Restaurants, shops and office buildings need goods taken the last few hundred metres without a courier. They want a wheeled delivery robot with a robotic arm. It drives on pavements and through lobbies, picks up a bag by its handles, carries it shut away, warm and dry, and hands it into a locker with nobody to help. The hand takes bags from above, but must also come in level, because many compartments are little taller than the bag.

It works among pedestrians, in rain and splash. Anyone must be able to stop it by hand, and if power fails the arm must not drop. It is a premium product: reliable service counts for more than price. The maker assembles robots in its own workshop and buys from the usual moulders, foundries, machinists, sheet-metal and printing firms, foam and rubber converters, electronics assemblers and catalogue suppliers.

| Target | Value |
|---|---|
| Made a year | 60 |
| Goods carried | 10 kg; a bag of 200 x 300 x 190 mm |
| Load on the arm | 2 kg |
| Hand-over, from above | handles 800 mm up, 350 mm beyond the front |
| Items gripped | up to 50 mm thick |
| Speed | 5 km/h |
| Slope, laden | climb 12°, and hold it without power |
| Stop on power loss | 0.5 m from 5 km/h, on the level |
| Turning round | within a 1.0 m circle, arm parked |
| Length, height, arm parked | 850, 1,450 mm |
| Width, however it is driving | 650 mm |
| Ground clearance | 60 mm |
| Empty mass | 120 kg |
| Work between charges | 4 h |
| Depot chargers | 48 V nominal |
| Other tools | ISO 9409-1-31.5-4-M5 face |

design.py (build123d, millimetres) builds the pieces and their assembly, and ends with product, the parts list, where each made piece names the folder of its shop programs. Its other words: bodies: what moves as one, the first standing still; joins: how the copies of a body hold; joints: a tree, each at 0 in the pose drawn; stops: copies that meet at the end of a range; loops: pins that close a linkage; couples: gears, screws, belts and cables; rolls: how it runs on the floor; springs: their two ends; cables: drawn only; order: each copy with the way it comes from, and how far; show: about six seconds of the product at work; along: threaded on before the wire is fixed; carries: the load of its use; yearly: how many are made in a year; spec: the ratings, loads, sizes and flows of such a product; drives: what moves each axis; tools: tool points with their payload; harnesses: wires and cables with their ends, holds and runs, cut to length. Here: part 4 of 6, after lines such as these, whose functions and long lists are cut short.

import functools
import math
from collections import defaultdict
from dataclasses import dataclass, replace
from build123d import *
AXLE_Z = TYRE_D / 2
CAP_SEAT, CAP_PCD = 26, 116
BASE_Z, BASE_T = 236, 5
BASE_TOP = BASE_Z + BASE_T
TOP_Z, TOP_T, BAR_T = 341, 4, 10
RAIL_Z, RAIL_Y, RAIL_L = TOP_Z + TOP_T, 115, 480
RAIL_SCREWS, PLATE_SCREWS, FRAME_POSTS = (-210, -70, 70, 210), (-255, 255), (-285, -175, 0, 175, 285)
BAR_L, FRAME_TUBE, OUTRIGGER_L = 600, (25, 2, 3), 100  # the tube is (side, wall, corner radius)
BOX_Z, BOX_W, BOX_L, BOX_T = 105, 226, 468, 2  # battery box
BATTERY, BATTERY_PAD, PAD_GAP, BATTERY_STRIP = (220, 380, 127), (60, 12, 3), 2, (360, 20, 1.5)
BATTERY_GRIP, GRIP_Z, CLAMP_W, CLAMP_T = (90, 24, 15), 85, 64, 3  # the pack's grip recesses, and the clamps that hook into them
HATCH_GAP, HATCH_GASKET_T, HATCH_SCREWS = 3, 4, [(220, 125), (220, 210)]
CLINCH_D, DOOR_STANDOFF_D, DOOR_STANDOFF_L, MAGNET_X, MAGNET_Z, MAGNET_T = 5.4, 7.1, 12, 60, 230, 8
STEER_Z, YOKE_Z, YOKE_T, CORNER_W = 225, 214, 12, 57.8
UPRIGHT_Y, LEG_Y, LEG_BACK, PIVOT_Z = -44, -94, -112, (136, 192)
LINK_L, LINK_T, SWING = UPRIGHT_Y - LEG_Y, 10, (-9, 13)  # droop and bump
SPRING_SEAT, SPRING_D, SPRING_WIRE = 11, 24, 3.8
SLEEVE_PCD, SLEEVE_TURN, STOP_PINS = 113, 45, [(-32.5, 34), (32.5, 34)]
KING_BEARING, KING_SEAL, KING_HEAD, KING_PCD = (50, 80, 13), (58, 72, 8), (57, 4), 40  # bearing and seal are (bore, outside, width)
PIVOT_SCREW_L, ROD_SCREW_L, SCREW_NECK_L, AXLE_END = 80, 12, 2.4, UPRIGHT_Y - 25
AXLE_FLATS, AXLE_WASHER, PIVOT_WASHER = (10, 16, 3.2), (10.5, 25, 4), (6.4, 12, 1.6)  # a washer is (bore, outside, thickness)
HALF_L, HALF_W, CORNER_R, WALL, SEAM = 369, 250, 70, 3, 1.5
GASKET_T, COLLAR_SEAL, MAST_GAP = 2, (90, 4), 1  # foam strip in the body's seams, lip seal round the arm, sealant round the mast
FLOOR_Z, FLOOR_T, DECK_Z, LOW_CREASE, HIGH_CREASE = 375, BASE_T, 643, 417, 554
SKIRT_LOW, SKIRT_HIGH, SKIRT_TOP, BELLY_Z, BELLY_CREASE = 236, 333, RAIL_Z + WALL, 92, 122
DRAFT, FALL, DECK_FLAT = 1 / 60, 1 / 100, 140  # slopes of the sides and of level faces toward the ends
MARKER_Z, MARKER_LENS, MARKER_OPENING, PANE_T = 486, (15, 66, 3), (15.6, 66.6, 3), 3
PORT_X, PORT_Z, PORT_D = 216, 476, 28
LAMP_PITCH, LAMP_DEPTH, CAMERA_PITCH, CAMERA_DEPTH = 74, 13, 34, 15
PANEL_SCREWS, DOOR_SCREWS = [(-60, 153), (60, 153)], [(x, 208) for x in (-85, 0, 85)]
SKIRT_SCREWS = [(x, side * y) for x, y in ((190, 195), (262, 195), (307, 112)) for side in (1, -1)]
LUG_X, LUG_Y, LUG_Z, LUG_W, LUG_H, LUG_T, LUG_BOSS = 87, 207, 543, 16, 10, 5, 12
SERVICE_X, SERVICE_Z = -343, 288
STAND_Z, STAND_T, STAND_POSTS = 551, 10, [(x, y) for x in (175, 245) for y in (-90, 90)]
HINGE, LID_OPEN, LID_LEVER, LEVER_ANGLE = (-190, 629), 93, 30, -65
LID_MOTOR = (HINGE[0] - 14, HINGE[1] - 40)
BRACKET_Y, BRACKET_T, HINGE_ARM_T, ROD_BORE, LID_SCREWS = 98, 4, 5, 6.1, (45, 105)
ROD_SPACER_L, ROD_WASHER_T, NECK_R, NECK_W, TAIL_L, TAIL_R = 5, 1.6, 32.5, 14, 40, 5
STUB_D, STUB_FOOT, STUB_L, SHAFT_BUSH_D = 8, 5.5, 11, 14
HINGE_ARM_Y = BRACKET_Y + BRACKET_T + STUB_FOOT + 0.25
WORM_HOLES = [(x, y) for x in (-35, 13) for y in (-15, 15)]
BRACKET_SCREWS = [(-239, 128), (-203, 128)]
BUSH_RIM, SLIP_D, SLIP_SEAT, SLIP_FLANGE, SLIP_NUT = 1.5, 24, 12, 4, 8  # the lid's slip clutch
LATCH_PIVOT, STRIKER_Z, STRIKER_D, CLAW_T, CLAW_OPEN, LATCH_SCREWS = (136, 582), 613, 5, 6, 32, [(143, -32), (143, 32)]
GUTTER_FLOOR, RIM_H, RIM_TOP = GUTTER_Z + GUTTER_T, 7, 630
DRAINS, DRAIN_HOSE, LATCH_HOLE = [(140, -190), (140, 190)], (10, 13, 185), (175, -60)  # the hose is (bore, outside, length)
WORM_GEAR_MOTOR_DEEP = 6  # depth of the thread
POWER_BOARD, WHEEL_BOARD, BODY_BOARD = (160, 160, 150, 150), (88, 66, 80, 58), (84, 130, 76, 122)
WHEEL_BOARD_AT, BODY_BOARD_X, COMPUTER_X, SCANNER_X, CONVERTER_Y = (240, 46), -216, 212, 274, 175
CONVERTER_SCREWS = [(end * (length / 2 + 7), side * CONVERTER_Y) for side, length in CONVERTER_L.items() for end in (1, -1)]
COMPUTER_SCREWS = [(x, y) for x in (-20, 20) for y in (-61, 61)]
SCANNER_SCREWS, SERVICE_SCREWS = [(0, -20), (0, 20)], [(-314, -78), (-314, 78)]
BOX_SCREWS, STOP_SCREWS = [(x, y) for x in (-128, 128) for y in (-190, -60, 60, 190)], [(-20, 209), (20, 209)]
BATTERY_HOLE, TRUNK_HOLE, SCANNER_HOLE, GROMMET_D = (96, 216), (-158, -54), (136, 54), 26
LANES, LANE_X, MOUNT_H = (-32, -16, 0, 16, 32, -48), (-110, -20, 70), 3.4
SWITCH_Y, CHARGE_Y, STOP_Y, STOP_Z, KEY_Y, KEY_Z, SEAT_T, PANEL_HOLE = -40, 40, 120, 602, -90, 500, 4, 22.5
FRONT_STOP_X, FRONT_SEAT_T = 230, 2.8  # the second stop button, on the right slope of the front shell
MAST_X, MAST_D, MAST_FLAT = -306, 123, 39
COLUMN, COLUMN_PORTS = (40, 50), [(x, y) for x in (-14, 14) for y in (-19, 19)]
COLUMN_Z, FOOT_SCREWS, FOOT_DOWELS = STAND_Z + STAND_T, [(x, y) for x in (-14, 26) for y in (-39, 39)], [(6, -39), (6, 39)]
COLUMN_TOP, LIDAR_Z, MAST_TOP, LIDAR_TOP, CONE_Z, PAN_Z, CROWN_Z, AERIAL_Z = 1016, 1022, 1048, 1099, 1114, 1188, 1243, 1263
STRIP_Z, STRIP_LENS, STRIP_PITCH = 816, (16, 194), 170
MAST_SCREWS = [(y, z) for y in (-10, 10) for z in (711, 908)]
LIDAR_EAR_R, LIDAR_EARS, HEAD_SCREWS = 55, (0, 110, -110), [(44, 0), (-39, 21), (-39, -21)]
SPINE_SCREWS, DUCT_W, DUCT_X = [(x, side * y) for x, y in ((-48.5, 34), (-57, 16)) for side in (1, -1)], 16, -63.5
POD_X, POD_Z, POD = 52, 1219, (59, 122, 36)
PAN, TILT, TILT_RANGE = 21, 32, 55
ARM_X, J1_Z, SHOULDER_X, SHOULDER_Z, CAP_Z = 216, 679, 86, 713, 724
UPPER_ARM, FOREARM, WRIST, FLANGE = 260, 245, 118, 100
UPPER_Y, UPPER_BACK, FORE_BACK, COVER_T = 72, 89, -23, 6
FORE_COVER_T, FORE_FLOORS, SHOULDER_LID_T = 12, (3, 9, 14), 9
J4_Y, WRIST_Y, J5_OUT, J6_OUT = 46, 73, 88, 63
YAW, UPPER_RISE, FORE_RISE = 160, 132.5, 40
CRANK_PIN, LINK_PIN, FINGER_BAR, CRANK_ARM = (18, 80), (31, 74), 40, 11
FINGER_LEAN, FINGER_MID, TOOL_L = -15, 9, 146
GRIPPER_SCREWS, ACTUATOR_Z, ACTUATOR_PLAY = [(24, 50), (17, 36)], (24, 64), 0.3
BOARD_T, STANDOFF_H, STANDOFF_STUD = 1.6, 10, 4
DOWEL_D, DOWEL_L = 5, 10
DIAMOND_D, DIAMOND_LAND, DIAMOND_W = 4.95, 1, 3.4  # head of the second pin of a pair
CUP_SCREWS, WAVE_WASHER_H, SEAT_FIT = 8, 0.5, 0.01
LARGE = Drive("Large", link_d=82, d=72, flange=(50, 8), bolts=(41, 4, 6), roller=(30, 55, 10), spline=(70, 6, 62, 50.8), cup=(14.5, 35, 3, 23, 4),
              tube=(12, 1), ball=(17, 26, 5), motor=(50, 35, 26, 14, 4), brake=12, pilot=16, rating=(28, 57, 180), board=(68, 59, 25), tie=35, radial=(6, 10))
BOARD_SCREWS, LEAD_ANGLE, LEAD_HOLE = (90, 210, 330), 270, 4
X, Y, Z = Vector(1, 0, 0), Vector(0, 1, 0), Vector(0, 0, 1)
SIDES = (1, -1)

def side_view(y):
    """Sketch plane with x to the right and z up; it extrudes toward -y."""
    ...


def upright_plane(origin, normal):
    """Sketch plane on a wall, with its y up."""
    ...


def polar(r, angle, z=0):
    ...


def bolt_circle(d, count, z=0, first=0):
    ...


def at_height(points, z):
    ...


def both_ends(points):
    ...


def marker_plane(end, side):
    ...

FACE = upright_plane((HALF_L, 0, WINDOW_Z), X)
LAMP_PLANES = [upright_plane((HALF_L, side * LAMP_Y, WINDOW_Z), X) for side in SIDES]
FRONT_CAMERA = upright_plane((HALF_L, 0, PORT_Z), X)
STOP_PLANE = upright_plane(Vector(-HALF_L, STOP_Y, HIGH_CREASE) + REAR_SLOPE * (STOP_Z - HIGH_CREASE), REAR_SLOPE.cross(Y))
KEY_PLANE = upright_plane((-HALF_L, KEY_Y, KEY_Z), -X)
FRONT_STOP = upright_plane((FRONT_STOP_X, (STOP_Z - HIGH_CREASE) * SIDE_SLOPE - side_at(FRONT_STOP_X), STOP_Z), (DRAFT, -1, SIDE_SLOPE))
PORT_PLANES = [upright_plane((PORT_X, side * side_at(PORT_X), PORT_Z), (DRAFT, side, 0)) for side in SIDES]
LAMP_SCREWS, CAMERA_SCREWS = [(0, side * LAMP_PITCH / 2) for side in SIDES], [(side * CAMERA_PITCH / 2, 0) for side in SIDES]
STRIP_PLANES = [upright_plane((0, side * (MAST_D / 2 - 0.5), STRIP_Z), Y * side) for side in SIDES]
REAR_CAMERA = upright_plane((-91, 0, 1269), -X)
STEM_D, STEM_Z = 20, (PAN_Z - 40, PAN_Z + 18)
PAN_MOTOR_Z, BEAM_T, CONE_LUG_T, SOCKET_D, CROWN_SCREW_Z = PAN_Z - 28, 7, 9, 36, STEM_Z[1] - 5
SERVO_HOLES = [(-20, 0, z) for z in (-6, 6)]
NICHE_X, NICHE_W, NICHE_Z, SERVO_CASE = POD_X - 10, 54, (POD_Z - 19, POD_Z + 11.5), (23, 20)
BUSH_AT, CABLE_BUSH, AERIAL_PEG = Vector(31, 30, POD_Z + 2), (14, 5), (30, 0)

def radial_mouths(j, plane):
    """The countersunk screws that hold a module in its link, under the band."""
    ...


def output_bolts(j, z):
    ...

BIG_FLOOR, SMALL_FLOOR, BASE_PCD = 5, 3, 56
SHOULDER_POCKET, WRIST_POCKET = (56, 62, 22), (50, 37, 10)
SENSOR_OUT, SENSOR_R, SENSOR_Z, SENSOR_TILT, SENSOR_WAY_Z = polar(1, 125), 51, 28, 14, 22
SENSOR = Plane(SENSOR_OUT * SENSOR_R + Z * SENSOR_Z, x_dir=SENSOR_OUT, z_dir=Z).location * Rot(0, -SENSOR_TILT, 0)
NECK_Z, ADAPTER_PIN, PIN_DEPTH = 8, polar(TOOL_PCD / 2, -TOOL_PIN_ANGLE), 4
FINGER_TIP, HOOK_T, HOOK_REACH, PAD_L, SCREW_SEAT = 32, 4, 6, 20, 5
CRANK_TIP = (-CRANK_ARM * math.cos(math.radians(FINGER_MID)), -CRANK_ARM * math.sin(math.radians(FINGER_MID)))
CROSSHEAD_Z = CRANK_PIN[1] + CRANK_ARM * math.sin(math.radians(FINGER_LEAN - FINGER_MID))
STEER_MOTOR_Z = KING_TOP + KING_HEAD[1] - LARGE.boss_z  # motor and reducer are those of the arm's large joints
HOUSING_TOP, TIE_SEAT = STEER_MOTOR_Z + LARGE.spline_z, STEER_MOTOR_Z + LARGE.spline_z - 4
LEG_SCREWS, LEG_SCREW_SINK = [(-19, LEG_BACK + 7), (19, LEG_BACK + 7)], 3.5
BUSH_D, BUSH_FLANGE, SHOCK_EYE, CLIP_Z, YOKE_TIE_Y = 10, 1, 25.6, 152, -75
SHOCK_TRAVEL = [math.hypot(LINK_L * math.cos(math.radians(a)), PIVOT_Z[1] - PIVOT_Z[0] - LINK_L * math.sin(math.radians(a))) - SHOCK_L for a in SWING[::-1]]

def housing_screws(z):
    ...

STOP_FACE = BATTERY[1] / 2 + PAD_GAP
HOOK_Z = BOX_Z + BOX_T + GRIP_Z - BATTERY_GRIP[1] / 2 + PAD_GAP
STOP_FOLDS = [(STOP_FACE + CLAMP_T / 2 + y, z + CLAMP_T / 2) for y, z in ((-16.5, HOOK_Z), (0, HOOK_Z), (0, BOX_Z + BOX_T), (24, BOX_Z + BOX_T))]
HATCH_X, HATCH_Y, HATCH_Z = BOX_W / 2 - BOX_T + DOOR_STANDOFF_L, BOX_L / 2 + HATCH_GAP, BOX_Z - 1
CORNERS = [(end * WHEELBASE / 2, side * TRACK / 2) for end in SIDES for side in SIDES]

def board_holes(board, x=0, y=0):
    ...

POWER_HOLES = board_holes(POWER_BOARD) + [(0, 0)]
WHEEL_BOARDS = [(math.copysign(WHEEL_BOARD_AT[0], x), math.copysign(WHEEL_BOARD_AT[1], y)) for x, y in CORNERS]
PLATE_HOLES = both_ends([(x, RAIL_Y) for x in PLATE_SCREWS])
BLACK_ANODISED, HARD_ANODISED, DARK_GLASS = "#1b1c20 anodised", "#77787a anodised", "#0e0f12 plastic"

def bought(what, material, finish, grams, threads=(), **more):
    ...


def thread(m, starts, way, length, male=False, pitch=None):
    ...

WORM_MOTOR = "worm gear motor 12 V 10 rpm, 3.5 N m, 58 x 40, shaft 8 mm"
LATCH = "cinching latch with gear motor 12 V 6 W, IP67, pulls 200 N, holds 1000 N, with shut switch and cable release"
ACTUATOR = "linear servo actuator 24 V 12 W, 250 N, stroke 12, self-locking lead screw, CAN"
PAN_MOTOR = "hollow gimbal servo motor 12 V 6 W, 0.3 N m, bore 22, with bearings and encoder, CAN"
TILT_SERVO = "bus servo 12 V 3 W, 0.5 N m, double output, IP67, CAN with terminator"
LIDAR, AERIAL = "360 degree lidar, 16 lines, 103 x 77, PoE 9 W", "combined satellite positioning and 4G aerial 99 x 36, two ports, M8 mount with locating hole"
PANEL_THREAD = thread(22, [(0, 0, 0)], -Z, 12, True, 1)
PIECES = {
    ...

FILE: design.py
    "Worm gear motor gearbox": bought(WORM_MOTOR, "zinc alloy", "zinc alloy", 230, thread(4, at_height(WORM_HOLES, 0), -Z, WORM_GEAR_MOTOR_DEEP)),
    "Worm gear motor motor": bought(WORM_MOTOR, "nickel steel", "nickel", 160),
    "Worm gear motor tags": bought(WORM_MOTOR, "brass", "brass", 0.22),
    "Worm gear motor shaft": bought(WORM_MOTOR, "steel", "steel", 18.7),
    "Slip hub": bought("hub of a friction torque limiter 2 to 8 N m, 24 across, bore 8 with flat", "hardened steel", "blackened steel", 17, thread(SLIP_SEAT, [(0, 0, HINGE_ARM_T - 0.5)], Z, SLIP_NUT + 1.5, True, 1)),
    "Slip nut": bought("self-locking setting nut M12 x 1 of that limiter, with disc springs and lining, set to 6 N m", "steel", "blackened steel", 11, thread(SLIP_SEAT, [(0, 0, 0)], Z, SLIP_NUT, pitch=1)),
    "Latch case": bought(LATCH, "zinc alloy", "zinc alloy", 130),
    "Latch claw": bought(LATCH, "stainless steel", "stainless steel", 30),
    "Key lock": bought("key cylinder 22 mm with shutter, pulling a Bowden cable", "zinc alloy", "chrome", 60, PANEL_THREAD),
    "Finger actuator": bought(ACTUATOR, "aluminium and steel", BLACK_ANODISED, 32),
    "Actuator rod": bought(ACTUATOR, "stainless steel", "stainless steel", 6, thread(3, [(0, 0, CROSSHEAD_Z - 7)], Z, 6, True)),
    "Range sensor": bought("sealed time-of-flight range sensor 8 x 10, beam of 6 degrees, 24 V 0.3 W, CAN", "PC", DARK_GLASS, 2),
    "Pan motor": bought(PAN_MOTOR, "aluminium and steel", BLACK_ANODISED, 110, thread(3, bolt_circle(44, 4, 0, 45), Z, 7)),
    "Pan rotor": bought(PAN_MOTOR, "aluminium and steel", BLACK_ANODISED, 50, thread(3, bolt_circle(44, 4, 28, 45), -Z, 5.5)),
    "Tilt servo": bought(TILT_SERVO, "PA6-GF30", "black plastic", 20, thread(2.5, [(x, -11.5, z) for x, _, z in SERVO_HOLES], Y, 8)),
    "Tilt horn": bought(TILT_SERVO, "aluminium", "aluminium", 4, thread(3, [(0, 14.5, 0)], -Y, 7) + thread(3, [(0, -14.5, 0)], Y, 7)),
    "Depth camera": bought("stereo depth camera 90 x 25 x 25, IP65, USB 3 on a sealed USB-C, 5 V 2 W", "aluminium and glass", DARK_GLASS, 72, thread(3, [(POD[0] - 26, side * 19, -6) for side in SIDES], X, 6)),
    "Camera": bought("wide-angle board camera, USB 5 V 1 W", "PC and glass", "black plastic", 14),
    "Lidar base": bought(LIDAR, "aluminium", "aluminium", 760),
    "Lidar window": bought(LIDAR, "PC", DARK_GLASS, 60),
    "Aerial base": bought(AERIAL, "aluminium", "aluminium", 150, thread(8, [(0, 0, 0)], Z, 15)),
    "Aerial dome": bought(AERIAL, "ASA", "#eef0f2 plastic", 40),
    "Scanner": bought("planar laser scanner 72 x 24, USB 5 V 2 W", "PC", DARK_GLASS, 110, thread(4, at_height(SCANNER_SCREWS, 0), Z, 7)),
    "Battery": bought("lithium iron phosphate battery 48 V 24 Ah with protection board, thermistor and 40 A fuse", "cells in a steel case", "dark blue paint", 12500),
    "Drive converter": bought("bidirectional DC converter 48 V to 24 V, 40 A", "aluminium", "aluminium", 950),
    "Logic converter": bought("DC converter 48 V to 12 V, 15 A", "aluminium", "aluminium", 540),
    "Computer": bought("fanless computer 12 V 50 W with three terminated CAN ports, PoE, cellular modem, satellite receiver and inertial unit", "aluminium", BLACK_ANODISED, 950),
    "Stop button": bought("emergency stop button 22 mm, 40 mm head, twist release, 4 NC, 60 V 2 A", "PC", "red plastic", 45, PANEL_THREAD),
    "Power switch": bought("latching push switch 22 mm, 60 V 3 A", "stainless steel", "stainless steel", 30, PANEL_THREAD),
    "Charge socket": bought("charging socket 22 mm with cap, 2 poles, 60 V 25 A", "PA6", "black plastic", 25, PANEL_THREAD),
    "Panel nut": bought("panel nut M22 x 1", "brass", "nickel", 5, thread(22, [(0, 0, 0)], Z, 3, pitch=1)),
    "Plate grommet": bought("rubber grommet 20 x 26 for 5 mm plate", "rubber EPDM", "black rubber", 3),
    **{name: bought(f"male-female hexagon standoff M3 x {high} + {STANDOFF_STUD}", "brass", "brass", high / 5, thread(3, [(0, 0, 0)], -Z, STANDOFF_STUD, True) + thread(3, [(0, 0, high)], -Z, 7))
       for name, high in (("Standoff", STANDOFF_H), ("Long standoff", 2 * STANDOFF_H))},
    "Steering grommet": bought("slit silicone grommet 4.2 x 11 for 1.6 mm board", "silicone", "black rubber", 0.4),
    "Arm grommet": bought("slit silicone grommet 3.6 x 11 for 1.6 mm board", "silicone", "black rubber", 0.4),
    "Wrist grommet": bought("slit silicone grommet 2.3 x 7 for 1.6 mm board", "silicone", "black rubber", 0.2),
    "Stem grommet": bought("slit rubber cable bush 5.6 x 17.5 x 6", "rubber EPDM", "black rubber", 1.5),
    "Turret grommet": bought("slit rubber cable bush 2.8 x 14.5 x 5", "rubber EPDM", "black rubber", 1),
    "Battery pad": bought("self-adhesive firm microcellular polyurethane pad {} x {} x {}".format(*BATTERY_PAD), "foam", "black foam", 1),
    "Battery strip": bought("self-adhesive foam strip with a polyethylene sliding face, {} x {} x {}".format(*BATTERY_STRIP), "foam", "black foam", 3),
    "Bin seal": bought("self-adhesive soft foam tape 6 x 6, food grade, 1.25 m", "foam", "#1d93ad foam", 2.5),
    **{f"{name} gasket": bought(f"self-adhesive closed-cell EPDM foam strip {WALL} x {GASKET_T}, {metres} m", "foam", "#8a8d92 foam", 0.6) for name, metres in (("Front", 0.6), ("Rear", 0.65), ("Panel", 1.1))},
    "Lidar seal": bought("self-adhesive closed-cell EPDM foam tape 10 x 12, 0.35 m", "foam", "#e4e6ea foam", 3),
    "Mast sealant": bought("bead of white MS polymer sealant, 3 ml", "MS polymer", "#e4e6ea rubber", 3),
    "Aerial sealant": bought("bead of white MS polymer sealant, 1 ml", "MS polymer", "#e4e6ea rubber", 1),
    "Servo seal": bought("self-adhesive closed-cell EPDM foam tape 3 x 1.5, 0.09 m", "foam", "black foam", 0.1),
    "Gutter seal": bought("self-adhesive foam tape with a polyethylene sliding face, 6 x 5, 1.22 m", "foam", "#8a8d92 foam", 4),
    "Drain hose": bought("silicone hose {} x {}, {} long".format(*DRAIN_HOSE), "silicone", "black rubber", 11),
    "Collar seal": bought("lip seal {} x {} x {}".format(LARGE.link_d, *COLLAR_SEAL), "rubber EPDM", "black rubber", 4),
    "Tie mount": bought("adhesive cable tie mount 10 x 10", "PA6", "white plastic", 0.2),
    "Tapping screw": {"bought": "TAPPING 2.9x9.5"},
    "Long tapping screw": {"bought": "TAPPING 2.9x13"},
    "Gutter screw": {"bought": "TAPPING 2.9x25"},
    "Aerial bolt": {"bought": "ISO4762 M8x16"},
    "Axle nut": {"bought": "ISO10511 M10x1"},
    "Axle washer": bought("heavy washer 10.5 x 25 x 4, hardened, DIN 7349", "hardened steel", "zinc steel", 13),
    "Stud washer": bought("heavy washer 4.3 x 12 x 1.6, DIN 7349", "steel", "zinc steel", 1.2),
    "Pivot nut": {"bought": "ISO7040 M6"},
    "Pivot washer": {"bought": "ISO7089 M6"},
    "Dowel": {"bought": f"ISO2338 {DOWEL_D}x{DOWEL_L}"},
    "Diamond pin": bought(f"diamond dowel pin, hardened and ground, shank {DOWEL_D} m6 x {PIN_DEPTH}, head {DIAMOND_D} x {DOWEL_L - PIN_DEPTH}", "hardened stainless steel", "stainless steel", 1.1),
    "Striker pin": {"bought": "ISO2338 5x24"},
    "Hinge nut": {"bought": "ISO7040 M5"},
    "Rod nut": {"bought": "ISO4035 M5"},
    "Rod washer": {"bought": "NYLON M6"},
    "Crown screw": {"bought": "ISO4026 M4x8"},
    "Crown insert": {"bought": "INSERT M4x6"},
    "Clinch nut": {"bought": "CLINCH M4"},
    "Door standoff": {"bought": f"STANDOFF M4x{DOOR_STANDOFF_L}"},
    "Door magnet": {"bought": f"MAGNET 12x{MAGNET_T}"},
    "Stop pin": bought("hardened dowel pin 8 m6 x 24, steel, ISO 8734", "hardened steel, 60 HRC", "ground steel", 9.5),
    "Housing pin": {"bought": "ISO2338 3x26"},
    "Finger pin": {"bought": "ISO2338 3x12"},
}


# ---------------------------------------------------------------- Putting it together

PLACES, BODIES, PLACE_OF = defaultdict(list), defaultdict(list), {}
ORDER, JOINS, JOINTS, COUPLES, LOOPS, STOPS, SPRINGS, DRIVES = ([] for _ in range(8))
HERE, HALF_TURN = Location(), Rot(0, 0, 180)
SCREW_STANDARDS = {"Cap": "ISO4762", "Button": "ISO7380", "Sunk": "ISO10642"}


def spot(frame, point=(0, 0, 0)):
    return [round(v, 4) for v in (frame * Pos(Vector(point))).position]


def heading(frame, way):
    return [round(v, 6) for v in (frame * Pos(Vector(way))).position - frame.position]


def facing(points, way):
    return [Plane(point, z_dir=way).location for point in points]


class Bench:
    """A sub-assembly. Each call places copies in its frame, on its body, and notes the step that fits them."""

    def __init__(self, name, frame=HERE, body="chassis", steps=None):
        self.name, self.frame, self.body, self.steps = name, frame, body, [] if steps is None else steps

    def on(self, frame=None, body=None):
        """The same sub-assembly, going on in another frame or with another body."""
        return Bench(self.name, frame or self.frame, body or self.body, self.steps)

    def copy(self, piece, place=HERE, body=None):
        PLACES[piece].append(self.frame * place)
        name = f"{piece}-{len(PLACES[piece])}"
        PLACE_OF[name] = self.frame * place
        BODIES[body or self.body].append(name)
        return name

    def step(self, names, way=None, travel=100):
        self.steps.append({"put": list(names), **({"from": heading(self.frame, way), "travel": travel} if way else {})})
        return names

    def put(self, piece, place=HERE, way=None, travel=100, body=None, **joins):
        name = self.step([self.copy(piece, place, body)], way, travel)[0]
        JOINS.extend([name, other, how] for how, other in joins.items())
        return name

    def lay(self, piece, how, place=HERE, **joins):
        """Tape, a band or a bead, which has no straight way in."""
        name = self.put(piece, place, **joins)
        self.steps[-1]["in_place"] = how
        return name

    def put_all(self, piece, places, way, travel=30, body=None, **joins):
        names = self.step([self.copy(piece, place, body) for place in places], way, travel)
        JOINS.extend([name, other, how] for name in names for how, other in joins.items())
        return names

    def screws(self, kind, m, length, heads, way, body=None, sunk=0):
        """Every machine screw has a dry locking patch on its thread."""
        piece = f"{kind} screw M{m}x{length}"
        PIECES[piece] = {"bought": f"{SCREW_STANDARDS[kind]} M{m}x{length}"}
        return self.put_all(piece, facing(heads, way), way, length + sunk + 2, body)

    def tapping(self, heads, way, piece="Tapping screw", travel=11):
        return self.put_all(piece, facing(heads, way), way, travel)

    def by_way_of(self, *moves, step=-1):
        """Gives a step a way in of several moves, told from its place outward."""
        self.steps[step] = {"put": self.steps[step]["put"], "path": [heading(self.frame, move) for move in moves]}

    def take(self, other, way=None, travel=150):
        ORDER.append({"group": other.name, "steps": other.steps})
        return self.step([f"@{other.name}"], way, travel)[0]


def hinge(name, on, moves, frame, axis=Z, at=(0, 0, 0), **more):
    JOINTS.append({"name": name, "type": "hinge", "on": on, "moves": moves, "at": spot(frame, at), "axis": heading(frame, axis), **more})


def loop(a, b, frame, axis, at, **more):
    LOOPS.append({"between": [a, b], "at": spot(frame, at), "axis": heading(frame, axis), **more})


MODULES, MOUNTS = {}, defaultdict(list)
MOUNT_PLACES = {  # place, normal and the way of the wires
    "Base plate": [((100, 150, BASE_TOP), Z, Y), ((-140, 0, BASE_TOP), Z, X), ((-250, 0, BASE_TOP), Z, X), ((-134, -26, BASE_TOP), Z, X)]
    + [((end * 136, side * 50, BASE_TOP), Z, X) for end in SIDES for side in SIDES],
    "Frame bar": [((end * x, 0, TOP_Z - BAR_T), -Z, Y) for end in SIDES for x in (242, 226)],
    "Yoke": [((0, YOKE_TIE_Y, YOKE_Z + 2), Z, Y)],
    "Floor plate": [((PORT_X + 10, side * 125, FLOOR_Z), Z, Y) for side in SIDES]
    + [((-210, side * 78, FLOOR_Z), Z, Y) for side in SIDES] + [((x, -130, FLOOR_Z), Z, X) for x in (-150, 130)],
    "Mast table": [((-235, y, STAND_Z - STAND_T), -Z, X) for y in LANES[2:4]],
    "Arm plate": [((150, -12, STAND_Z - STAND_T), -Z, Y)],
    "Lidar base": [((-24, 0, LIDAR_TOP), Z, X)],
    "Crown": [(polar(23, 245, CROWN_Z + 13), -Z, polar(1, 155))],
    "Top plate": [((200, 0, RAIL_Z), Z, X)],
    "Front shell": [((HALF_L - WALL - PANE_T, side * 90, 436), -X, Y) for side in SIDES],
    "Rear shell": [((WALL - HALF_L, side * 120, 440), X, Y) for side in SIDES],
    "Mast column": [((0, COLUMN[1] / 2, 640), Y, Z)] + [((-COLUMN[0] / 2, 0, z), -X, Z) for z in (600, 790, 950)],
    "Shoulder": [((28, 0, 714), -X, Z)],
    "Upper arm": [((x, 0, UPPER_Y - 3), Z, X) for x in (75, UPPER_ARM - 75)],
    "Forearm": [((x, 0, z), -Z, X) for x, z in ((75, FORE_FLOORS[2]), (175, FORE_FLOORS[1]))],
    "Wrist housing": [((0, WRIST_POCKET[1] / 2, WRIST_Y + 14), -Y, X)],
    "Hand housing": [((2, 0, 26), -Z, X)],
}


def stick_mounts(bench, host, way=None):
    piece = host.rsplit("-", 1)[0]
    MOUNTS[piece] += [bench.put("Tie mount", Plane(at, x_dir=along, z_dir=normal).location, way or normal, 40, glue=host) for at, normal, along in MOUNT_PLACES[piece]]
    return host


def fit_cup(bench, j, hub, turn=0):
    """Flexspline and cable tube, on the hub that they turn with."""
    flexspline = bench.put(j.piece("flexspline"), Rot(0, 0, turn), Z)
    for first in (0, 1):  # tightened crosswise
        bench.screws("Cap", j.cup[4], 10 if j.large else 8, bolt_circle(j.cup[3], CUP_SCREWS, j.boss_z + j.cup[2], turn)[first::2], Z)
    return flexspline, bench.put(j.piece("cable tube"), way=Z, glue=hub)


def fit_arm_output(module, joint, j, output, turn):
    nose = Bench(f"{joint} output", module.frame, module.body)
    nose.put(j.piece("bearing housing"))
    _, race = nose.step([nose.copy(j.piece("roller outer ring")), nose.copy(j.piece("roller inner ring"), body=output)], -Z, 30)
    cup = fit_cup(nose.on(body=output), j, nose.put(j.piece("output flange"), Rot(0, 0, turn), -Z, body=output, press=race), turn)
    module.take(nose, -Z)
    retainer = module.put(j.piece("bearing retainer"), way=-Z)
    module.screws("Cap" if j.large else "Button", 3, j.tie, bolt_circle(j.spline[2], 6, j.roller_z - 3), -Z)
    module.put(j.piece("lip seal"), way=-Z, press=retainer)
    return cup


def fit_kingpin(module, joint, j, output, turn):
    """The steering's output: its bearing takes 670 N m, against 360 when a wheel meets a kerb."""
    corner = module.on(module.frame * Pos(0, 0, -STEER_MOTOR_Z))
    spindle = Bench(f"{joint} kingpin", corner.frame, output)
    pin = spindle.put("Kingpin")
    _, race = spindle.step([spindle.copy("Kingpin outer ring", body=module.body), spindle.copy("Kingpin inner ring")], -Z, 30)
    JOINS.append([race, pin, "press"])
    spindle.put("Seal track", way=-Z, glue=pin)
    cup = fit_cup(spindle.on(module.frame), j, pin, turn)
    nose = Bench(f"{joint} output", corner.frame, module.body)
    sleeve = nose.put("Steering sleeve")
    nose.put_all("Stop pin", facing(at_height(STOP_PINS, BASE_Z - 0.5), -Z), -Z, press=sleeve)
    nose.take(spindle, Z)
    nose.put("Kingpin seal", way=-Z, press=sleeve)
    corner.put("Steering housing", way=-Z)
    corner.screws("Cap", 3, 16, bolt_circle(j.spline[2], 6, TIE_SEAT), -Z)
    corner.take(nose, -Z)
    corner.screws("Cap", 4, 20, housing_screws(HOUSING_TOP), Z)
    return cup


def build_module(joint, j, frame, fixed, output, brake=None, turn=0, fit_output=fit_arm_output):
    """A joint module: its housings go with the body fixed, its flange, turned so far, with the body output."""
    spin, like = f"{joint} rotor", j.like or j

    shaft = Bench(f"{joint} shaft", frame, spin)
    spindle = shaft.put(j.piece("rotor shaft"))
    rotor = shaft.put(j.piece("rotor"), way=Z, glue=spindle)
    for z, way in ((j.front_z, -Z), (j.rear_z, Z)):
        inner, _ = shaft.step([shaft.copy(j.piece("ball inner ring"), Pos(0, 0, z)), shaft.copy(j.piece("ball outer ring"), Pos(0, 0, z), fixed)], way, 40)
        JOINS.append([inner, spindle, "press"])

    module = Bench(f"{joint} module", frame, fixed)
    case = module.put(j.piece("motor housing"))
    stator = module.put(j.piece("stator"), way=Z, glue=case)
    module.take(shaft, Z)
    module.put(j.piece("wave washer"), Pos(0, 0, j.rear_z + j.ball[2]), Z)
    module.put(j.piece("end shield"), Pos(0, 0, j.end_z - like.end_z), Z)
    generator = module.put(j.piece("wave generator"), way=-Z, body=spin, glue=spindle)
    module.put(j.piece("circular spline"), way=-Z)
    flexspline, tube = fit_output(module, joint, j, output, turn)
    coil = None
    if brake:
        coil, disc = module.step([module.copy(f"{brake.name} body", Pos(0, 0, j.floor_z)), module.copy(f"{brake.name} disc", Pos(0, 0, j.floor_z), spin)], Z)
        JOINS.append([disc, spindle, "glue"])
        module.screws("Cap", 2, brake.high + 2, bolt_circle(brake.circle, 2, j.floor_z + brake.high - 1), Z)
    module.put(j.piece("motor magnet"), Pos(0, 0, j.ring_z - like.ring_z), Z, body=spin, glue=spindle)
    module.put(j.piece("output magnet"), Pos(0, 0, j.ring_z - like.ring_z), Z, body=output, glue=tube)
    board = module.put(j.piece("joint board"), Pos(0, 0, j.board_z), Z)
    module.screws("Cap", 2.5, j.board[2], [polar(j.board[1] / 2, angle, j.board_z + BOARD_T) for angle in BOARD_SCREWS], Z)
    grommet = module.put("Wrist grommet" if not j.large else "Arm grommet" if brake else "Steering grommet", Pos(0, 0, j.board_z), Z, 20, snap=board)  # it goes in round the threaded wires

    hinge(spin, fixed, spin, frame)
    COUPLES.append({"follows": spin, "drive": joint, "ratio": -100, "between": [generator, flexspline], "unit": True})
    rated, peak, speed = (20, 28, 120) if "steer" in joint else j.rating  # steering current is limited to what its stop pins bear
    DRIVES.append({"joint": joint, "by": [stator, rotor], "rated": rated, "peak": peak, "speed": speed, "brake": bool(brake)})
    MODULES[joint] = {"size": j, "frame": frame, "board": board, "stator": stator, "brake": brake, "coil": coil, "grommet": grommet}
    return module


def screw_module(bench, j, plane):
    for mouth, way in radial_mouths(j, plane):
        bench.screws("Sunk", 3, j.radial[1], [mouth], -way)


def seat_module(bench, joint, j, plane, output, brake=None, turn=0, band="band"):
    """Builds a module, slides it into the link on the bench, and screws it there. In service it is changed whole."""
    bench.take(build_module(joint, j, bench.frame * plane.location, bench.body, output, brake, turn), -plane.z_dir)
    screw_module(bench, j, plane)
    bench.put(j.piece(band), plane.location, -plane.z_dir)


def bolt_output(bench, j, plane):
    floor, length = (BIG_FLOOR, 12) if j.large else (SMALL_FLOOR, 10)
    return bench.screws("Cap", j.bolts[1], length, [plane.from_local_coords(head) for head in output_bolts(j, -floor)], -plane.z_dir)[-1]


CORNER_NAMES = ("front left", "front right", "rear left", "rear right")
CORNER_FRAMES = [Pos(x, y, 0) * (HERE if y > 0 else HALF_TURN) for x, y in CORNERS]
WHEEL = Pos(0, 0, AXLE_Z) * Rot(-90, 0, 0)


def bushed(piece, name, frame, body, y):
    bench = Bench(f"{name} {piece.lower()}", frame, body)
    block_copy = bench.put(piece)
    for side in SIDES:
        bench.put_all("Pivot bush", facing([(side * CORNER_W / 2, y, z) for z in PIVOT_Z], -X * side), X * side, press=block_copy)
    return bench


def build_corner(name, frame):
    yoke, lower, upper, carrier, wheel, damper, rod = (f"{name} {body}" for body in ("yoke", "lower links", "upper links", "upright", "wheel", "damper", "damper rod"))
    top, foot = Vector(0, LEG_Y, PIVOT_Z[1]), Vector(0, UPRIGHT_Y, PIVOT_Z[0])
    slant = (foot - top).normalized()
    hinge(f"{name} steer", "chassis", yoke, frame, range=[-90, 90])
    hinge(f"{name} swing", yoke, lower, frame, X, (0, LEG_Y, PIVOT_Z[0]), range=list(SWING))
    hinge(f"{name} upper swing", yoke, upper, frame, X, top)
    hinge(f"{name} knuckle", lower, carrier, frame, X, foot)
    hinge(f"{name} damper eye", upper, damper, frame, X, top)
    hinge(f"{name} damper stroke", damper, rod, frame, slant, foot, type="slide", range=SHOCK_TRAVEL)
    hinge(wheel, carrier, wheel, Pos(frame.position), Y, (0, 0, AXLE_Z))
    loop(upper, carrier, frame, X, (0, UPRIGHT_Y, PIVOT_Z[1]))
    loop(rod, lower, frame, X, foot)

    shock, strut, rod_end = Bench(f"{name} shock", frame, damper), Plane(top, x_dir=X, z_dir=slant), Plane(foot, x_dir=X, z_dir=-slant).location
    ends = shock.step([shock.copy("Damper body", strut.location), shock.copy("Damper rod", rod_end, rod)])
    shock.put("Bump rubber", rod_end * Pos(0, 0, SPRING_SEAT + 3), slant, body=rod, press=ends[1])
    spring = shock.put("Road spring", strut.offset(SPRING_SEAT).location, slant, body="chassis")
    shock.put("Damper eye", rod_end, slant, body=rod)
    SPRINGS.append({"copy": spring, "from": [damper, spot(frame, top + slant * SPRING_SEAT)], "to": [rod, spot(frame, foot - slant * SPRING_SEAT)]})
    STOPS.extend({"joint": f"{name} swing", "at": angle, "between": ends} for angle in SWING)

    hub = bushed("Upright", name, frame, carrier, UPRIGHT_Y)
    motor = hub.step([hub.copy("Hub stator", WHEEL), hub.copy("Hub rotor", WHEEL, wheel), hub.copy("Tyre", WHEEL, wheel)], Y)[:2]
    hub.put("Axle washer", facing([(0, UPRIGHT_Y - 8, AXLE_Z)], -Y)[0], -Y, 20)
    hub.put("Axle nut", facing([(0, UPRIGHT_Y - 8 - AXLE_WASHER[2], AXLE_Z)], -Y)[0], -Y, 20)
    hub.put("Hub cap", WHEEL, Y, body=wheel)
    hub.on(frame * WHEEL, wheel).screws("Button", 3, 10, bolt_circle(CAP_PCD, 6, CAP_SEAT + 3), Z)
    DRIVES.append({"joint": wheel, "by": motor, "rated": 7, "peak": 20, "speed": 954, "brake": True})

    corner = Bench(f"{name} corner", frame)
    corner.take(build_module(f"{name} steer", LARGE, frame * Pos(0, 0, STEER_MOTOR_Z), "chassis", yoke, fit_output=fit_kingpin))
    fork = corner.on(body=yoke)
    crown = Bench(yoke, frame, yoke)
    stick_mounts(crown, crown.put("Yoke"))
    fork.take(crown, -Z)
    fork.screws("Cap", 5, 16, bolt_circle(KING_PCD, 6, STEER_Z - BIG_FLOOR), -Z)
    fork.take(bushed("Leg", name, frame, yoke, LEG_Y), -Z)
    fork.screws("Button", 6, 30, at_height(LEG_SCREWS, YOKE_Z + YOKE_T - LEG_SCREW_SINK), Z, sunk=LEG_SCREW_SINK)
    fork.take(shock, slant)
    fork.take(hub, Y)
    reach = PIVOT_SCREW_L / 2 - LINK_T
    for z, body in zip(PIVOT_Z, (lower, upper)):
        fork.put("Plain link", Plane.YZ.offset(-reach - LINK_T).location * Pos(LEG_Y, z), -X, body=body)
        fork.put("Plain link", Plane.YZ.offset(reach).location * Pos(LEG_Y, z), X, body=body)
        fork.put_all("Pivot screw", facing([(-reach - LINK_T, y, z) for y in (LEG_Y, UPRIGHT_Y)], X), X, 95, body)
        for piece, under in (("Pivot washer", 0), ("Pivot nut", PIVOT_WASHER[2])):
            fork.put_all(piece, facing([(-reach - LINK_T - under, y, z) for y in (LEG_Y, UPRIGHT_Y)], -X), -X, 15, body)
    fork.put("Cable clip", side_view(LEG_BACK).location * Pos(11, CLIP_Z), -Y, 20)
    fork.screws("Button", 4, 8, [(11, LEG_BACK - 1.6, CLIP_Z)], -Y)
    return corner

def mount_board(bench, piece, place, screws, high=STANDOFF_H):
    """A board on standoffs; place lies on the face that carries them."""
    local = bench.on(bench.frame * place)
    local.put_all("Standoff" if high == STANDOFF_H else "Long standoff", [Pos(x, y) for x, y in screws], Z, 10)
    board = local.put(piece, Pos(0, 0, high), Z)
    local.screws("Button", 3, 6, at_height(screws, high + BOARD_T), Z)
    return board


def build_chassis(robot):
    base = robot.put("Base plate")
    for side in SIDES:  # MIG fillet welds
        posts = robot.put_all("Frame post", [Pos(x, side * RAIL_Y) for x in FRAME_POSTS], Z, weld=base)
        bar = robot.put("Frame bar", Pos(0, side * RAIL_Y), Z)
        JOINS.extend([bar, post, "weld"] for post in posts)
        for x, post in zip(FRAME_POSTS[1::2], posts[1::2]):
            root = upright_plane((x, side * (RAIL_Y + FRAME_TUBE[0] / 2), BASE_TOP + FRAME_TUBE[0] / 2), Y * side)
            JOINS.append([robot.put("Frame outrigger", root.location, Y * side, weld=base), post, "weld"])
    stick_mounts(robot, base)
    for number, side in enumerate(SIDES, 1):
        stick_mounts(robot.on(Pos(0, side * RAIL_Y)), f"Frame bar-{number}")
    robot.put("Plate grommet", Pos(*BATTERY_HOLE, BASE_Z), Z, snap=base)
    tray = Bench("battery box")
    box = tray.put("Battery box")
    tray.put_all("Clinch nut", facing(at_height(both_ends(STOP_SCREWS), BOX_Z), -Z), -Z, press=box)
    tray.put_all("Door standoff", facing(at_height(both_ends(DOOR_SCREWS), BOX_Z + BOX_T), -Z), Z, press=box)
    for end in SIDES:
        wall = end * (BOX_W / 2 - BOX_T)
        tray.put_all("Door standoff", facing([(wall, side * y, z) for y, z in HATCH_SCREWS for side in SIDES], X * end), -X * end, press=box)
        tray.put("Battery strip", upright_plane((wall, 0, BOX_Z + BATTERY[2] / 2), -X * end).location, -X * end, 20, glue=box)
    robot.take(tray, -Z)
    robot.screws("Button", 5, 8, at_height(BOX_SCREWS, BASE_Z - BOX_T), -Z)
    for name, frame in zip(CORNER_NAMES, CORNER_FRAMES):
        robot.take(build_corner(name, frame), -Z)
        robot.on(frame).screws("Button", 6, 12, bolt_circle(SLEEVE_PCD, 4, BASE_TOP, SLEEVE_TURN), Z)
    mount_board(robot, "Power board", Pos(0, 0, BASE_TOP), POWER_HOLES)
    for x, y in WHEEL_BOARDS:
        mount_board(robot, "Wheel board", Pos(x, y, BASE_TOP) * (HERE if x > 0 else HALF_TURN), board_holes(WHEEL_BOARD))
    for piece, side in zip(("Logic converter", "Drive converter"), SIDES):
        robot.put(piece, Pos(0, side * CONVERTER_Y, BASE_TOP), Z)
    robot.screws("Button", 4, 8, at_height(CONVERTER_SCREWS, BASE_TOP + 3), Z)

    panel = Bench("service panel")
    panel.put("Service panel")
    for piece, y in (("Power switch", SWITCH_Y), ("Charge socket", CHARGE_Y)):
        panel.put(piece, facing([(SERVICE_X, y, SERVICE_Z)], -X)[0], -X)
        panel.put("Panel nut", facing([(SERVICE_X + BOX_T, y, SERVICE_Z)], X)[0], X)
    robot.take(panel, Z)
    robot.screws("Button", 4, 8, at_height(SERVICE_SCREWS, BASE_TOP + BOX_T), Z)

    robot.put("Battery", Pos(0, 0, BOX_Z + BOX_T), -Y, 460)
    for name, turn in (("left", HERE), ("right", HALF_TURN)):
        stop = Bench(f"{name} battery stop", turn)
        clamp = stop.put("Battery stop")
        stop.put_all("Battery pad", [side_view(STOP_FACE).location * Pos(0, BOX_Z + z) for z in (15, 28)], -Y, 20, glue=clamp)
        stop.put("Battery pad", Pos(0, STOP_FOLDS[0][0] + BATTERY_PAD[1] / 2, HOOK_Z - BATTERY_PAD[2]), -Z, 20, glue=clamp)
        robot.on(turn).take(stop, Y)
        robot.on(turn).screws("Button", 4, 8, at_height(STOP_SCREWS, BOX_Z + BOX_T + CLAMP_T), Z)
    for name, turn in (("left", HERE), ("right", HALF_TURN)):
        hatch = Bench(f"{name} battery hatch", turn)
        hatch.put("Hatch gasket", side_view(HATCH_Y).location * Pos(0, (HATCH_Z + BASE_TOP) / 2), -Y, 40, glue=hatch.put("Battery hatch"))
        robot.on(turn).take(hatch, Y)
        for end in SIDES:
            robot.on(turn).screws("Button", 4, 8, [(end * (HATCH_X + BOX_T), y, z) for y, z in HATCH_SCREWS], X * end)

    deck = Bench("chassis deck")
    stick_mounts(deck, deck.put("Top plate"))
    deck.put("Scanner", Pos(SCANNER_X, 0, RAIL_Z), Z)
    deck.screws("Button", 4, 10, [(SCANNER_X + x, y, TOP_Z) for x, y in SCANNER_SCREWS], -Z)
    robot.take(deck, Z)
    robot.screws("Button", 6, 12, at_height(PLATE_HOLES, RAIL_Z), Z)
    robot.put_all("Rail", [Pos(0, side * RAIL_Y, RAIL_Z) for side in SIDES], Z)
    for piece, end in zip(("Front skirt", "Rear skirt"), SIDES):
        robot.put(piece, way=X * end, travel=300)
        robot.screws("Sunk", 4, 8, [(end * x, y, SKIRT_TOP) for x, y in SKIRT_SCREWS], Z)  # all lie outside the waist's wall, where a key reaches them with the body on


def fit_behind(bench, piece, plane, depth, screws, thick):
    """A lamp board or a camera, screwed to its seat from inside a shell."""
    local = bench.on(bench.frame * plane.offset(-depth).location)
    name = local.put(piece, Pos(0, 0, -thick * (piece != "Camera")), -Z, 25)
    local.tapping(at_height(screws, -thick), -Z)
    return name


def fit_lamp(bench, plane):
    return fit_behind(bench, "Lamp board", plane, LAMP_DEPTH, LAMP_SCREWS, BOARD_T)


def fit_camera(bench, shell, plane):
    bench.put("Port glass", plane.offset(-PANE_T).location, plane.z_dir, 20, glue=shell)
    return fit_behind(bench, "Camera", plane, CAMERA_DEPTH, CAMERA_SCREWS, 2)


def build_side(robot, name, turn):
    """The side panel's screws lie under the lid's opening; the belly door opens the battery and the fuses from outside."""
    side, panel, door, inside = robot.on(turn), Bench(f"{name} side panel", turn), Bench(f"{name} belly door", turn), HALF_W - WALL
    skin = panel.put("Side panel")
    panel.put_all("Panel lug", [Pos(end * LUG_X, LUG_Y, LUG_Z) for end in SIDES], -Y, glue=skin)
    panel.lay("Panel gasket", "wound", glue=skin)
    side.take(panel, Y)
    side.screws("Button", 4, 8, at_height(PANEL_SCREWS, FLOOR_Z + WALL), Z)
    side.tapping([(end * LUG_X, LUG_Y, LUG_Z + LUG_T + LUG_BOSS) for end in SIDES], Z, "Gutter screw", 100)
    magnets = door.put_all("Door magnet", facing([(end * MAGNET_X, inside, MAGNET_Z) for end in SIDES], -Y), -Y, glue=door.put("Belly door"))
    JOINS.extend([magnet, f"Battery hatch-{1 + (name == 'right')}", "magnet"] for magnet in magnets)
    side.take(door, Y)
    side.screws("Button", 4, 10, at_height(DOOR_SCREWS, BELLY_Z), -Z)


def build_shell(piece, end):
    bench = Bench(piece.lower())
    shell = stick_mounts(bench, bench.put(piece))
    for side in SIDES:
        bench.put("Shell lug", Plane((end * LUG_X, side * LUG_Y, LUG_Z + LUG_T / 2), x_dir=X * end, z_dir=Z * end * side).location, -Y * side, 30, glue=shell)
        plane = marker_plane(end, side)
        holder = bench.put("Marker holder", plane.location, -plane.z_dir, 30, glue=shell)
        bench.put("Marker lens", plane.offset(-PANE_T).location, plane.z_dir, 20, glue=holder)
        fit_lamp(bench, plane)
    if end > 0:
        collar = Plane((ARM_X, 0, DECK_Z - (ARM_X - DECK_FLAT) * FALL), z_dir=(FALL, 0, 1)).location
        neck = Bench("arm collar", collar)
        JOINS.append([ring_copy := neck.put("Arm collar"), shell, "glue"])
        neck.put("Collar seal", way=-Z, travel=20, press=ring_copy)
        bench.take(neck, Z, 20)
        bench.put("Front window", FACE.offset(-PANE_T).location, X, 20, glue=shell)
        for plane in LAMP_PLANES:
            bench.put("Lamp lens", plane.offset(-PANE_T).location, X, 20, glue=shell)
            fit_lamp(bench, plane)
        fit_camera(bench, shell, FRONT_CAMERA)
        for plane in PORT_PLANES:
            fit_camera(bench, bench.put("Port holder", plane.location, -plane.z_dir, 30, glue=shell), plane)
            bench.by_way_of(-plane.z_dir * 40, -X * 200)
        bench.put("Stop button", FRONT_STOP.location, FRONT_STOP.z_dir, 40)
        bench.put("Panel nut", facing([FRONT_STOP.offset(-FRONT_SEAT_T).origin], -FRONT_STOP.z_dir)[0], -FRONT_STOP.z_dir, 40)
    else:
        for fitting, plane in (("Stop button", STOP_PLANE), ("Key lock", KEY_PLANE)):
            bench.put(fitting, plane.location, plane.z_dir, 40)
            bench.put("Panel nut", facing([plane.offset(-SEAT_T).origin], -plane.z_dir)[0], -plane.z_dir, 40)
    bench.lay(piece.replace("shell", "gasket"), "wound", glue=shell)
    return bench


def build_lid_drive(bench):
    """Worm motor, crank and rod: a parallelogram with the left hinge arm. The motor stops on its current, on the bin's seal or on the crank's tail."""
    # The clutch slips at 6 N m: a hand on the lid can't strip the worm, and lifts the unlatched lid with 25 N when the drive is dead
    pivot, shaft, angle = Vector(HINGE[0], 0, HINGE[1]), Vector(LID_MOTOR[0], 0, LID_MOTOR[1]), LID_OPEN + LEVER_ANGLE
    throw, face, outer = Plane.XZ.from_local_coords(polar(LID_LEVER, angle)), BRACKET_Y + BRACKET_T, HINGE_ARM_Y + HINGE_ARM_T
    hinge("lid", "chassis", "lid crank", HERE, -Y, shaft + Y * BRACKET_Y, range=[-LID_OPEN, 0])
    hinge("lid hinge", "chassis", "lid", HERE, -Y, pivot)
    rod_y = outer + ROD_WASHER_T + 0.2
    hinge("lid rod", "lid crank", "lid rod", HERE, -Y, shaft + throw + Y * (rod_y + HINGE_ARM_T / 2))
    loop("lid rod", "lid", HERE, -Y, pivot + throw + Y * (rod_y + HINGE_ARM_T / 2))

    def on_pins(unit, part, y, way=Y):
        unit.step([unit.copy(part, facing([pin + throw + Y * y], way)[0], body) for pin, body in ((shaft, "lid crank"), (pivot, "lid"))], way, 25)

    for piece, side in zip(("Left hinge bracket", "Right hinge bracket"), SIDES):
        unit, out = Bench(piece.lower()), Y * side
        bracket = unit.put(piece)
        if side > 0:
            unit.put_all("Shaft bush", facing([shaft + Y * face], Y), Y, press=bracket)
        unit.put_all("Hinge stub", facing([pivot + out * face], out), out)
        unit.put("Hinge arm", side_view(outer if side > 0 else -HINGE_ARM_Y).location * Pos(*HINGE) * Rot(0, 0, LID_OPEN), out, body="lid")
        unit.screws("Button", 5, 25, [pivot + out * (face + STUB_L)], out)
        unit.put_all("Hinge nut", facing([pivot + out * BRACKET_Y], -out), -out)
        if side > 0:
            seat = Plane(shaft + Y * BRACKET_Y, x_dir=X, z_dir=Y).location
            motor = [unit.copy(f"Worm gear motor {part}", seat) for part in ("gearbox", "motor", "tags")]
            motor = unit.step(motor + [unit.copy("Worm gear motor shaft", seat * Rot(0, 0, -90 - angle), "lid crank")], -Y)
            DRIVES.append({"joint": "lid", "by": [motor[0], motor[-1]], "rated": 3.5, "peak": 4, "speed": 48})  # 3.5 in steady use; the driver limits the current, against pinching
            unit.on(seat).screws("Button", 4, 8, at_height(WORM_HOLES, BRACKET_T), Z)
            clutch = unit.on(Pos(Y * (HINGE_ARM_Y - BRACKET_Y)) * seat * Rot(0, 0, -90 - angle), "lid crank")
            clutch.put("Slip hub", way=Z, travel=30, glue=motor[-1])
            crank = unit.on(side_view(outer).location * Pos(*LID_MOTOR) * Rot(0, 0, angle), "lid crank")
            STOPS.append({"joint": "lid", "at": 0, "between": [crank.put("Lid crank", way=-Z), bracket]})
            clutch.put("Slip nut", Pos(0, 0, HINGE_ARM_T), Z, 20)
            on_pins(unit, "Rod washer", outer)
            unit.put("Lid rod", Pos(shaft + throw) * side_view(rod_y + HINGE_ARM_T).location, Y, body="lid rod")
            on_pins(unit, "Rod spacer", outer + ROD_SCREW_L - ROD_SPACER_L)
            on_pins(unit, "Rod nut", HINGE_ARM_Y, -Y)
            unit.by_way_of(X * 40)
            on_pins(unit, "Rod screw", outer)
        bench.take(unit, Z)
        bench.screws("Button", 4, 12, [(x, side * y, STAND_Z + BRACKET_T) for x, y in BRACKET_SCREWS], Z)


def build_latch(bench):
    """Draws the shut lid onto its seals and locks it. The key lock in the rear shell frees it by a cable."""
    pivot = (LATCH_PIVOT[0], 0, LATCH_PIVOT[1])
    hinge("latch", "chassis", "claw", HERE, Y, pivot, range=[-CLAW_OPEN, 0])
    latch = bench.step([bench.copy("Latch case"), bench.copy("Latch claw", Pos(pivot) * Rot(0, CLAW_OPEN, 0), "claw")], Z)
    bench.screws("Cap", 4, 20, at_height(LATCH_SCREWS, GUTTER_FLOOR + 3), Z)
    DRIVES.append({"joint": "latch", "by": latch, "rated": 4, "peak": 5, "speed": 45})


def build_upper_frame():
    bench = Bench("upper frame")
    floor = stick_mounts(bench, bench.put("Floor plate"))
    bench.put_all("Plate grommet", [Pos(*hole, FLOOR_Z - FLOOR_T) for hole in (TRUNK_HOLE, SCANNER_HOLE)], Z, snap=floor)
    mount_board(bench, "Body board", Pos(BODY_BOARD_X, 0, FLOOR_Z), board_holes(BODY_BOARD))
    bench.put("Computer", Pos(COMPUTER_X, 0, FLOOR_Z), Z)
    bench.screws("Button", 4, 8, [(COMPUTER_X + x, y, FLOOR_Z + 3) for x, y in COMPUTER_SCREWS], Z)
    bench.put_all("Stand post", [Pos(x, y, FLOOR_Z) for x, y in both_ends(STAND_POSTS)], Z)
    bench.screws("Button", 6, 16, at_height(both_ends(STAND_POSTS), FLOOR_Z - FLOOR_T), -Z)
    for piece, x, dowels in (("Arm plate", ARM_X, bolt_circle(BASE_PCD, 2)), ("Mast table", MAST_X, FOOT_DOWELS)):
        table = Bench(piece.lower())
        plate = stick_mounts(table, table.put(piece))
        for pin, at in zip(("Dowel", "Diamond pin"), dowels):
            table.put(pin, Plane(Vector(at) + (x, 0, STAND_Z - DOWEL_L / 2), x_dir=Vector(dowels[0]) - Vector(dowels[1]), z_dir=Z).location, Z, 30, press=plate)
        bench.take(table, Z)
    bench.screws("Button", 6, 20, at_height(both_ends(STAND_POSTS), STAND_Z), Z)
    build_lid_drive(bench)
    gutter = Bench("gutter")
    gutter.lay("Gutter seal", "wound", glue=gutter.put("Gutter"))
    bench.take(gutter)
    bench.by_way_of(Z * 8, X * 40, Z * 150)  # it slides in under the hinge arms
    build_latch(bench)
    return bench


MAST = Pos(MAST_X, 0, 0)
HEAD = MAST * Rot(0, 0, PAN)
POD_FRAME = HEAD * Pos(POD_X, 0, POD_Z) * Rot(0, TILT, 0)


def build_turret():
    hinge("head pan", "chassis", "turret", MAST, at=(0, 0, PAN_Z - 10), range=[-45 - PAN, 45 - PAN])
    hinge("head tilt", "turret", "pod", POD_FRAME, Y, range=[-TILT, TILT_RANGE - TILT])  # right down, the camera sees the whole floor of the bin
    pod = Bench("camera pod", POD_FRAME, "pod")
    case = pod.put("Camera pod")
    pod.put("Depth camera", way=X)
    pod.screws("Cap", 3, 8, [(POD[0] - 30, side * 19, -6) for side in SIDES], -X, sunk=50)

    turret, axis = Bench("turret", HEAD, "turret"), Pos(POD_X, 0, POD_Z)
    turret.put_all("Turret grommet", facing([BUSH_AT], X), X, 40, press=turret.put("Turret"))  # it goes in round the threaded cable
    unit = Bench("tilt servo", HEAD, "turret")
    servo = unit.step([unit.copy("Tilt servo", axis), unit.copy("Tilt horn", axis * Rot(0, TILT, 0), "pod")])
    unit.lay("Servo seal", "wound", upright_plane((NICHE_X - WALL, 0, POD_Z), X).location, glue=servo[0])
    turret.take(unit, X, 100)
    turret.screws("Cap", 2.5, 10, [(POD_X + x, -15.5, POD_Z + z) for x, _, z in SERVO_HOLES], -Y)
    turret.by_way_of(-Y * 11, -X * 30, Z * 60)
    DRIVES.append({"joint": "head tilt", "by": servo, "rated": 0.2, "peak": 0.5, "speed": 120})
    cheeks = turret.on(POD_FRAME, "pod")
    cheeks.take(pod, X)
    for side in SIDES:
        cheeks.screws("Cap", 3, 10, [(0, side * 18.5, 0)], Y * side)
        cheeks.put("Pod plug", facing([(0, side * (POD[1] / 2 - 4), 0)], Y * side)[0], Y * side, 10, glue=case)
    return turret


def build_mast(robot):
    column = Bench("mast column", MAST)
    stick_mounts(column, column.put("Mast column"))
    column.put("Mast foot", Pos(0, 0, STAND_Z), -Z)
    column.screws("Sunk", 5, 20, at_height(COLUMN_PORTS, STAND_Z), -Z)
    for side in SIDES:
        wall = upright_plane((0, side * COLUMN[1] / 2, STRIP_Z), Y * side)
        mount_board(column, "Strip board", wall.location, [(0, end * STRIP_PITCH / 2) for end in SIDES], 2 * STANDOFF_H)
    mast = robot.on(MAST)
    mast.take(column, Z)
    mast.screws("Button", 5, 20, at_height(FOOT_SCREWS, COLUMN_Z), Z)  # through the mast's opening in the shell

    cover = Bench("mast shell", MAST)
    shell = cover.put("Mast shell")
    for plane in STRIP_PLANES:
        cover.put("Strip lens", plane.offset(-PANE_T).location, plane.z_dir, 20, glue=shell)
    mast.take(cover, Z, 480)
    JOINS.append([robot.lay("Mast sealant", "poured", glue=shell), "Rear shell-1", "glue"])
    mast.put("Mast plate", upright_plane((COLUMN[0] / 2 + WALL, 0, STRIP_Z), X).location, X, 60)
    mast.screws("Button", 4, 10, [(COLUMN[0] / 2 + WALL + 2, y, z) for y, z in MAST_SCREWS], X)
    deck = Bench("lidar deck", MAST)
    deck.put("Lidar deck", Pos(0, 0, COLUMN_TOP))
    deck.put("Head spine", way=Z)
    deck.screws("Sunk", 4, 16, at_height(SPINE_SCREWS, COLUMN_TOP), -Z)
    mast.take(deck, Z)
    mast.screws("Sunk", 5, 16, at_height(COLUMN_PORTS, LIDAR_Z), Z)
    stick_mounts(mast, mast.step([mast.copy("Lidar base"), mast.copy("Lidar window")], Z)[0])
    mast.screws("Cap", 3, 8, [polar(LIDAR_EAR_R, angle, LIDAR_Z + 3) for angle in LIDAR_EARS], Z)
    mast.lay("Lidar seal", "wound", glue="Lidar base-1")
    mast.put("Lidar hood", way=Z)
    mast.screws("Sunk", 4, 25, at_height(SPINE_SCREWS, CONE_Z), Z)

    neck = Bench("head cone", MAST)
    cone = neck.put("Head cone")
    neck.put("Stem grommet", Pos(0, 0, STEM_Z[1] - 24), Z, 30, press=neck.put("Head stem", way=Z, glue=cone))
    motor = neck.step([neck.copy("Pan motor", Pos(0, 0, PAN_MOTOR_Z)), neck.copy("Pan rotor", Pos(0, 0, PAN_MOTOR_Z) * Rot(0, 0, PAN), "turret")], Z)
    neck.screws("Cap", 3, 12, bolt_circle(44, 4, PAN_MOTOR_Z - BEAM_T, 45), -Z)
    DRIVES.append({"joint": "head pan", "by": motor, "rated": 0.15, "peak": 0.3, "speed": 180})
    mast.take(neck, Z)
    mast.screws("Cap", 3, 16, at_height(HEAD_SCREWS, CONE_Z + CONE_LUG_T), Z)
    mast.take(build_turret(), Z)
    robot.on(HEAD, "turret").screws("Button", 3, 8, bolt_circle(44, 4, PAN_Z + 3.5, 45), Z)

    top = Bench("crown", MAST)
    crown = stick_mounts(top, top.put("Crown"))
    top.put("Crown insert", facing([(0.3 - SOCKET_D / 2, 0, CROWN_SCREW_Z)], -X)[0], -X, 90, press=crown)
    fit_camera(top, crown, REAR_CAMERA)
    top.by_way_of(X * 33, -Z * 90, step=-2)
    aerial, _ = top.step([top.copy(piece, Pos(0, 0, AERIAL_Z)) for piece in ("Aerial base", "Aerial dome")], Z)
    top.put_all("Aerial bolt", facing([(0, 0, CROWN_Z + 13)], -Z), -Z, 80)  # through the crown's socket
    JOINS.append([top.lay("Aerial sealant", "poured", Pos(0, 0, AERIAL_Z), glue=crown), aerial, "glue"])
    mast.take(top, Z)
    mast.put("Crown screw", facing([(-SOCKET_D / 2, 0, CROWN_SCREW_Z)], -X)[0], -X, 80)


ARM_BASE = Pos(ARM_X, 0, 0)
SHOULDER = ARM_BASE * Rot(0, 0, YAW)
UPPER = SHOULDER * Pos(SHOULDER_X, 0, SHOULDER_Z) * Rot(-90, 0, 0) * Rot(0, 0, -UPPER_RISE)
FORE = UPPER * Pos(UPPER_ARM, 0, 0) * Rot(0, 0, UPPER_RISE - FORE_RISE)
WRIST_FRAME = FORE * Pos(FOREARM, 0, 0) * Rot(0, 0, FORE_RISE)
HAND = WRIST_FRAME * Pos(WRIST, 0, WRIST_Y) * Rot(90, 0, 0)
TOOL_FLANGE = HAND * Pos(0, 0, -FLANGE)
GRIPPER = TOOL_FLANGE * Rot(180, 0, 0)


def build_finger(name, frame):
    """One finger on its parallelogram; the frame's x is outward and its y along the tool."""
    crank, link = f"{name} crank", f"{name} link"
    lean, bar = Rot(0, 0, -FINGER_LEAN), polar(FINGER_BAR, 90 - FINGER_LEAN)
    toe, heel, tip = Vector(CRANK_PIN) + bar, Vector(LINK_PIN) + bar, (Pos(*CRANK_PIN) * lean * Pos(*CRANK_TIP)).position
    hinge(crank, "tool", crank, frame, at=CRANK_PIN)
    hinge(link, "tool", link, frame, at=LINK_PIN)
    hinge(name, crank, name, frame, at=toe)
    loop(link, name, frame, Z, heel)
    loop("crosshead", crank, frame, Z, tip, type="slot", along=heading(frame, X))

    bench = Bench(name, frame, name)
    finger = bench.put("Finger", Pos(toe))
    bench.put("Finger pad", Plane(toe + Vector(-4, 7 + PAD_L / 2), x_dir=Z, z_dir=-X).location, -X, 10, glue=finger)
    for piece, body, root, pins in (("Finger crank", crank, CRANK_PIN, (toe, tip)), ("Finger link", link, LINK_PIN, (heel,))):
        plates = [bench.put(piece, Pos(*root, z) * lean, Z * math.copysign(1, z), 20, body) for z in (3.2, -6.2)]
        for pin in bench.put_all("Finger pin", [Pos(at - Z * 6) for at in pins], Z, 20, body):
            JOINS.extend([pin, plate, "press"] for plate in plates)
    return bench


def build_gripper():
    stroke = [CRANK_ARM * math.sin(math.radians(lean - FINGER_MID)) + CRANK_PIN[1] - CROSSHEAD_Z for lean in (-19, 36)]  # shut, the pads are squeezed by a third
    hinge("gripper", "tool", "crosshead", GRIPPER, at=(0, 0, ACTUATOR_Z[1] - 5), type="slide", range=[round(end, 2) for end in stroke])
    drive = Bench("finger drive", GRIPPER, "crosshead")
    actuator = drive.step([drive.copy("Finger actuator", body="tool"), drive.copy("Actuator rod")])
    drive.put("Crosshead", Plane.XZ.location * Pos(0, CROSSHEAD_Z), Z, 20)
    DRIVES.append({"joint": "gripper", "by": actuator, "rated": 250, "peak": 300, "speed": 12})
    for name, turn in (("outer finger", HERE), ("inner finger", HALF_TURN)):
        drive.on(GRIPPER * turn).take(build_finger(name, GRIPPER * turn * Plane.XZ.location), X, 60)

    gripper = Bench("gripper", GRIPPER, "tool")
    half = gripper.put("Gripper half")
    gripper.take(drive, -Y)
    gripper.put_all("Housing pin", facing([(side * x, -13, z) for x, z in (CRANK_PIN, LINK_PIN) for side in SIDES], Y), -Y)
    eye = Bench("range sensor", GRIPPER, "tool")
    eye.put("Range sensor", SENSOR, Plane(SENSOR).z_dir, 20, glue=eye.put("Sensor hood", glue=half))
    gripper.take(eye, SENSOR_OUT, 30)
    return gripper
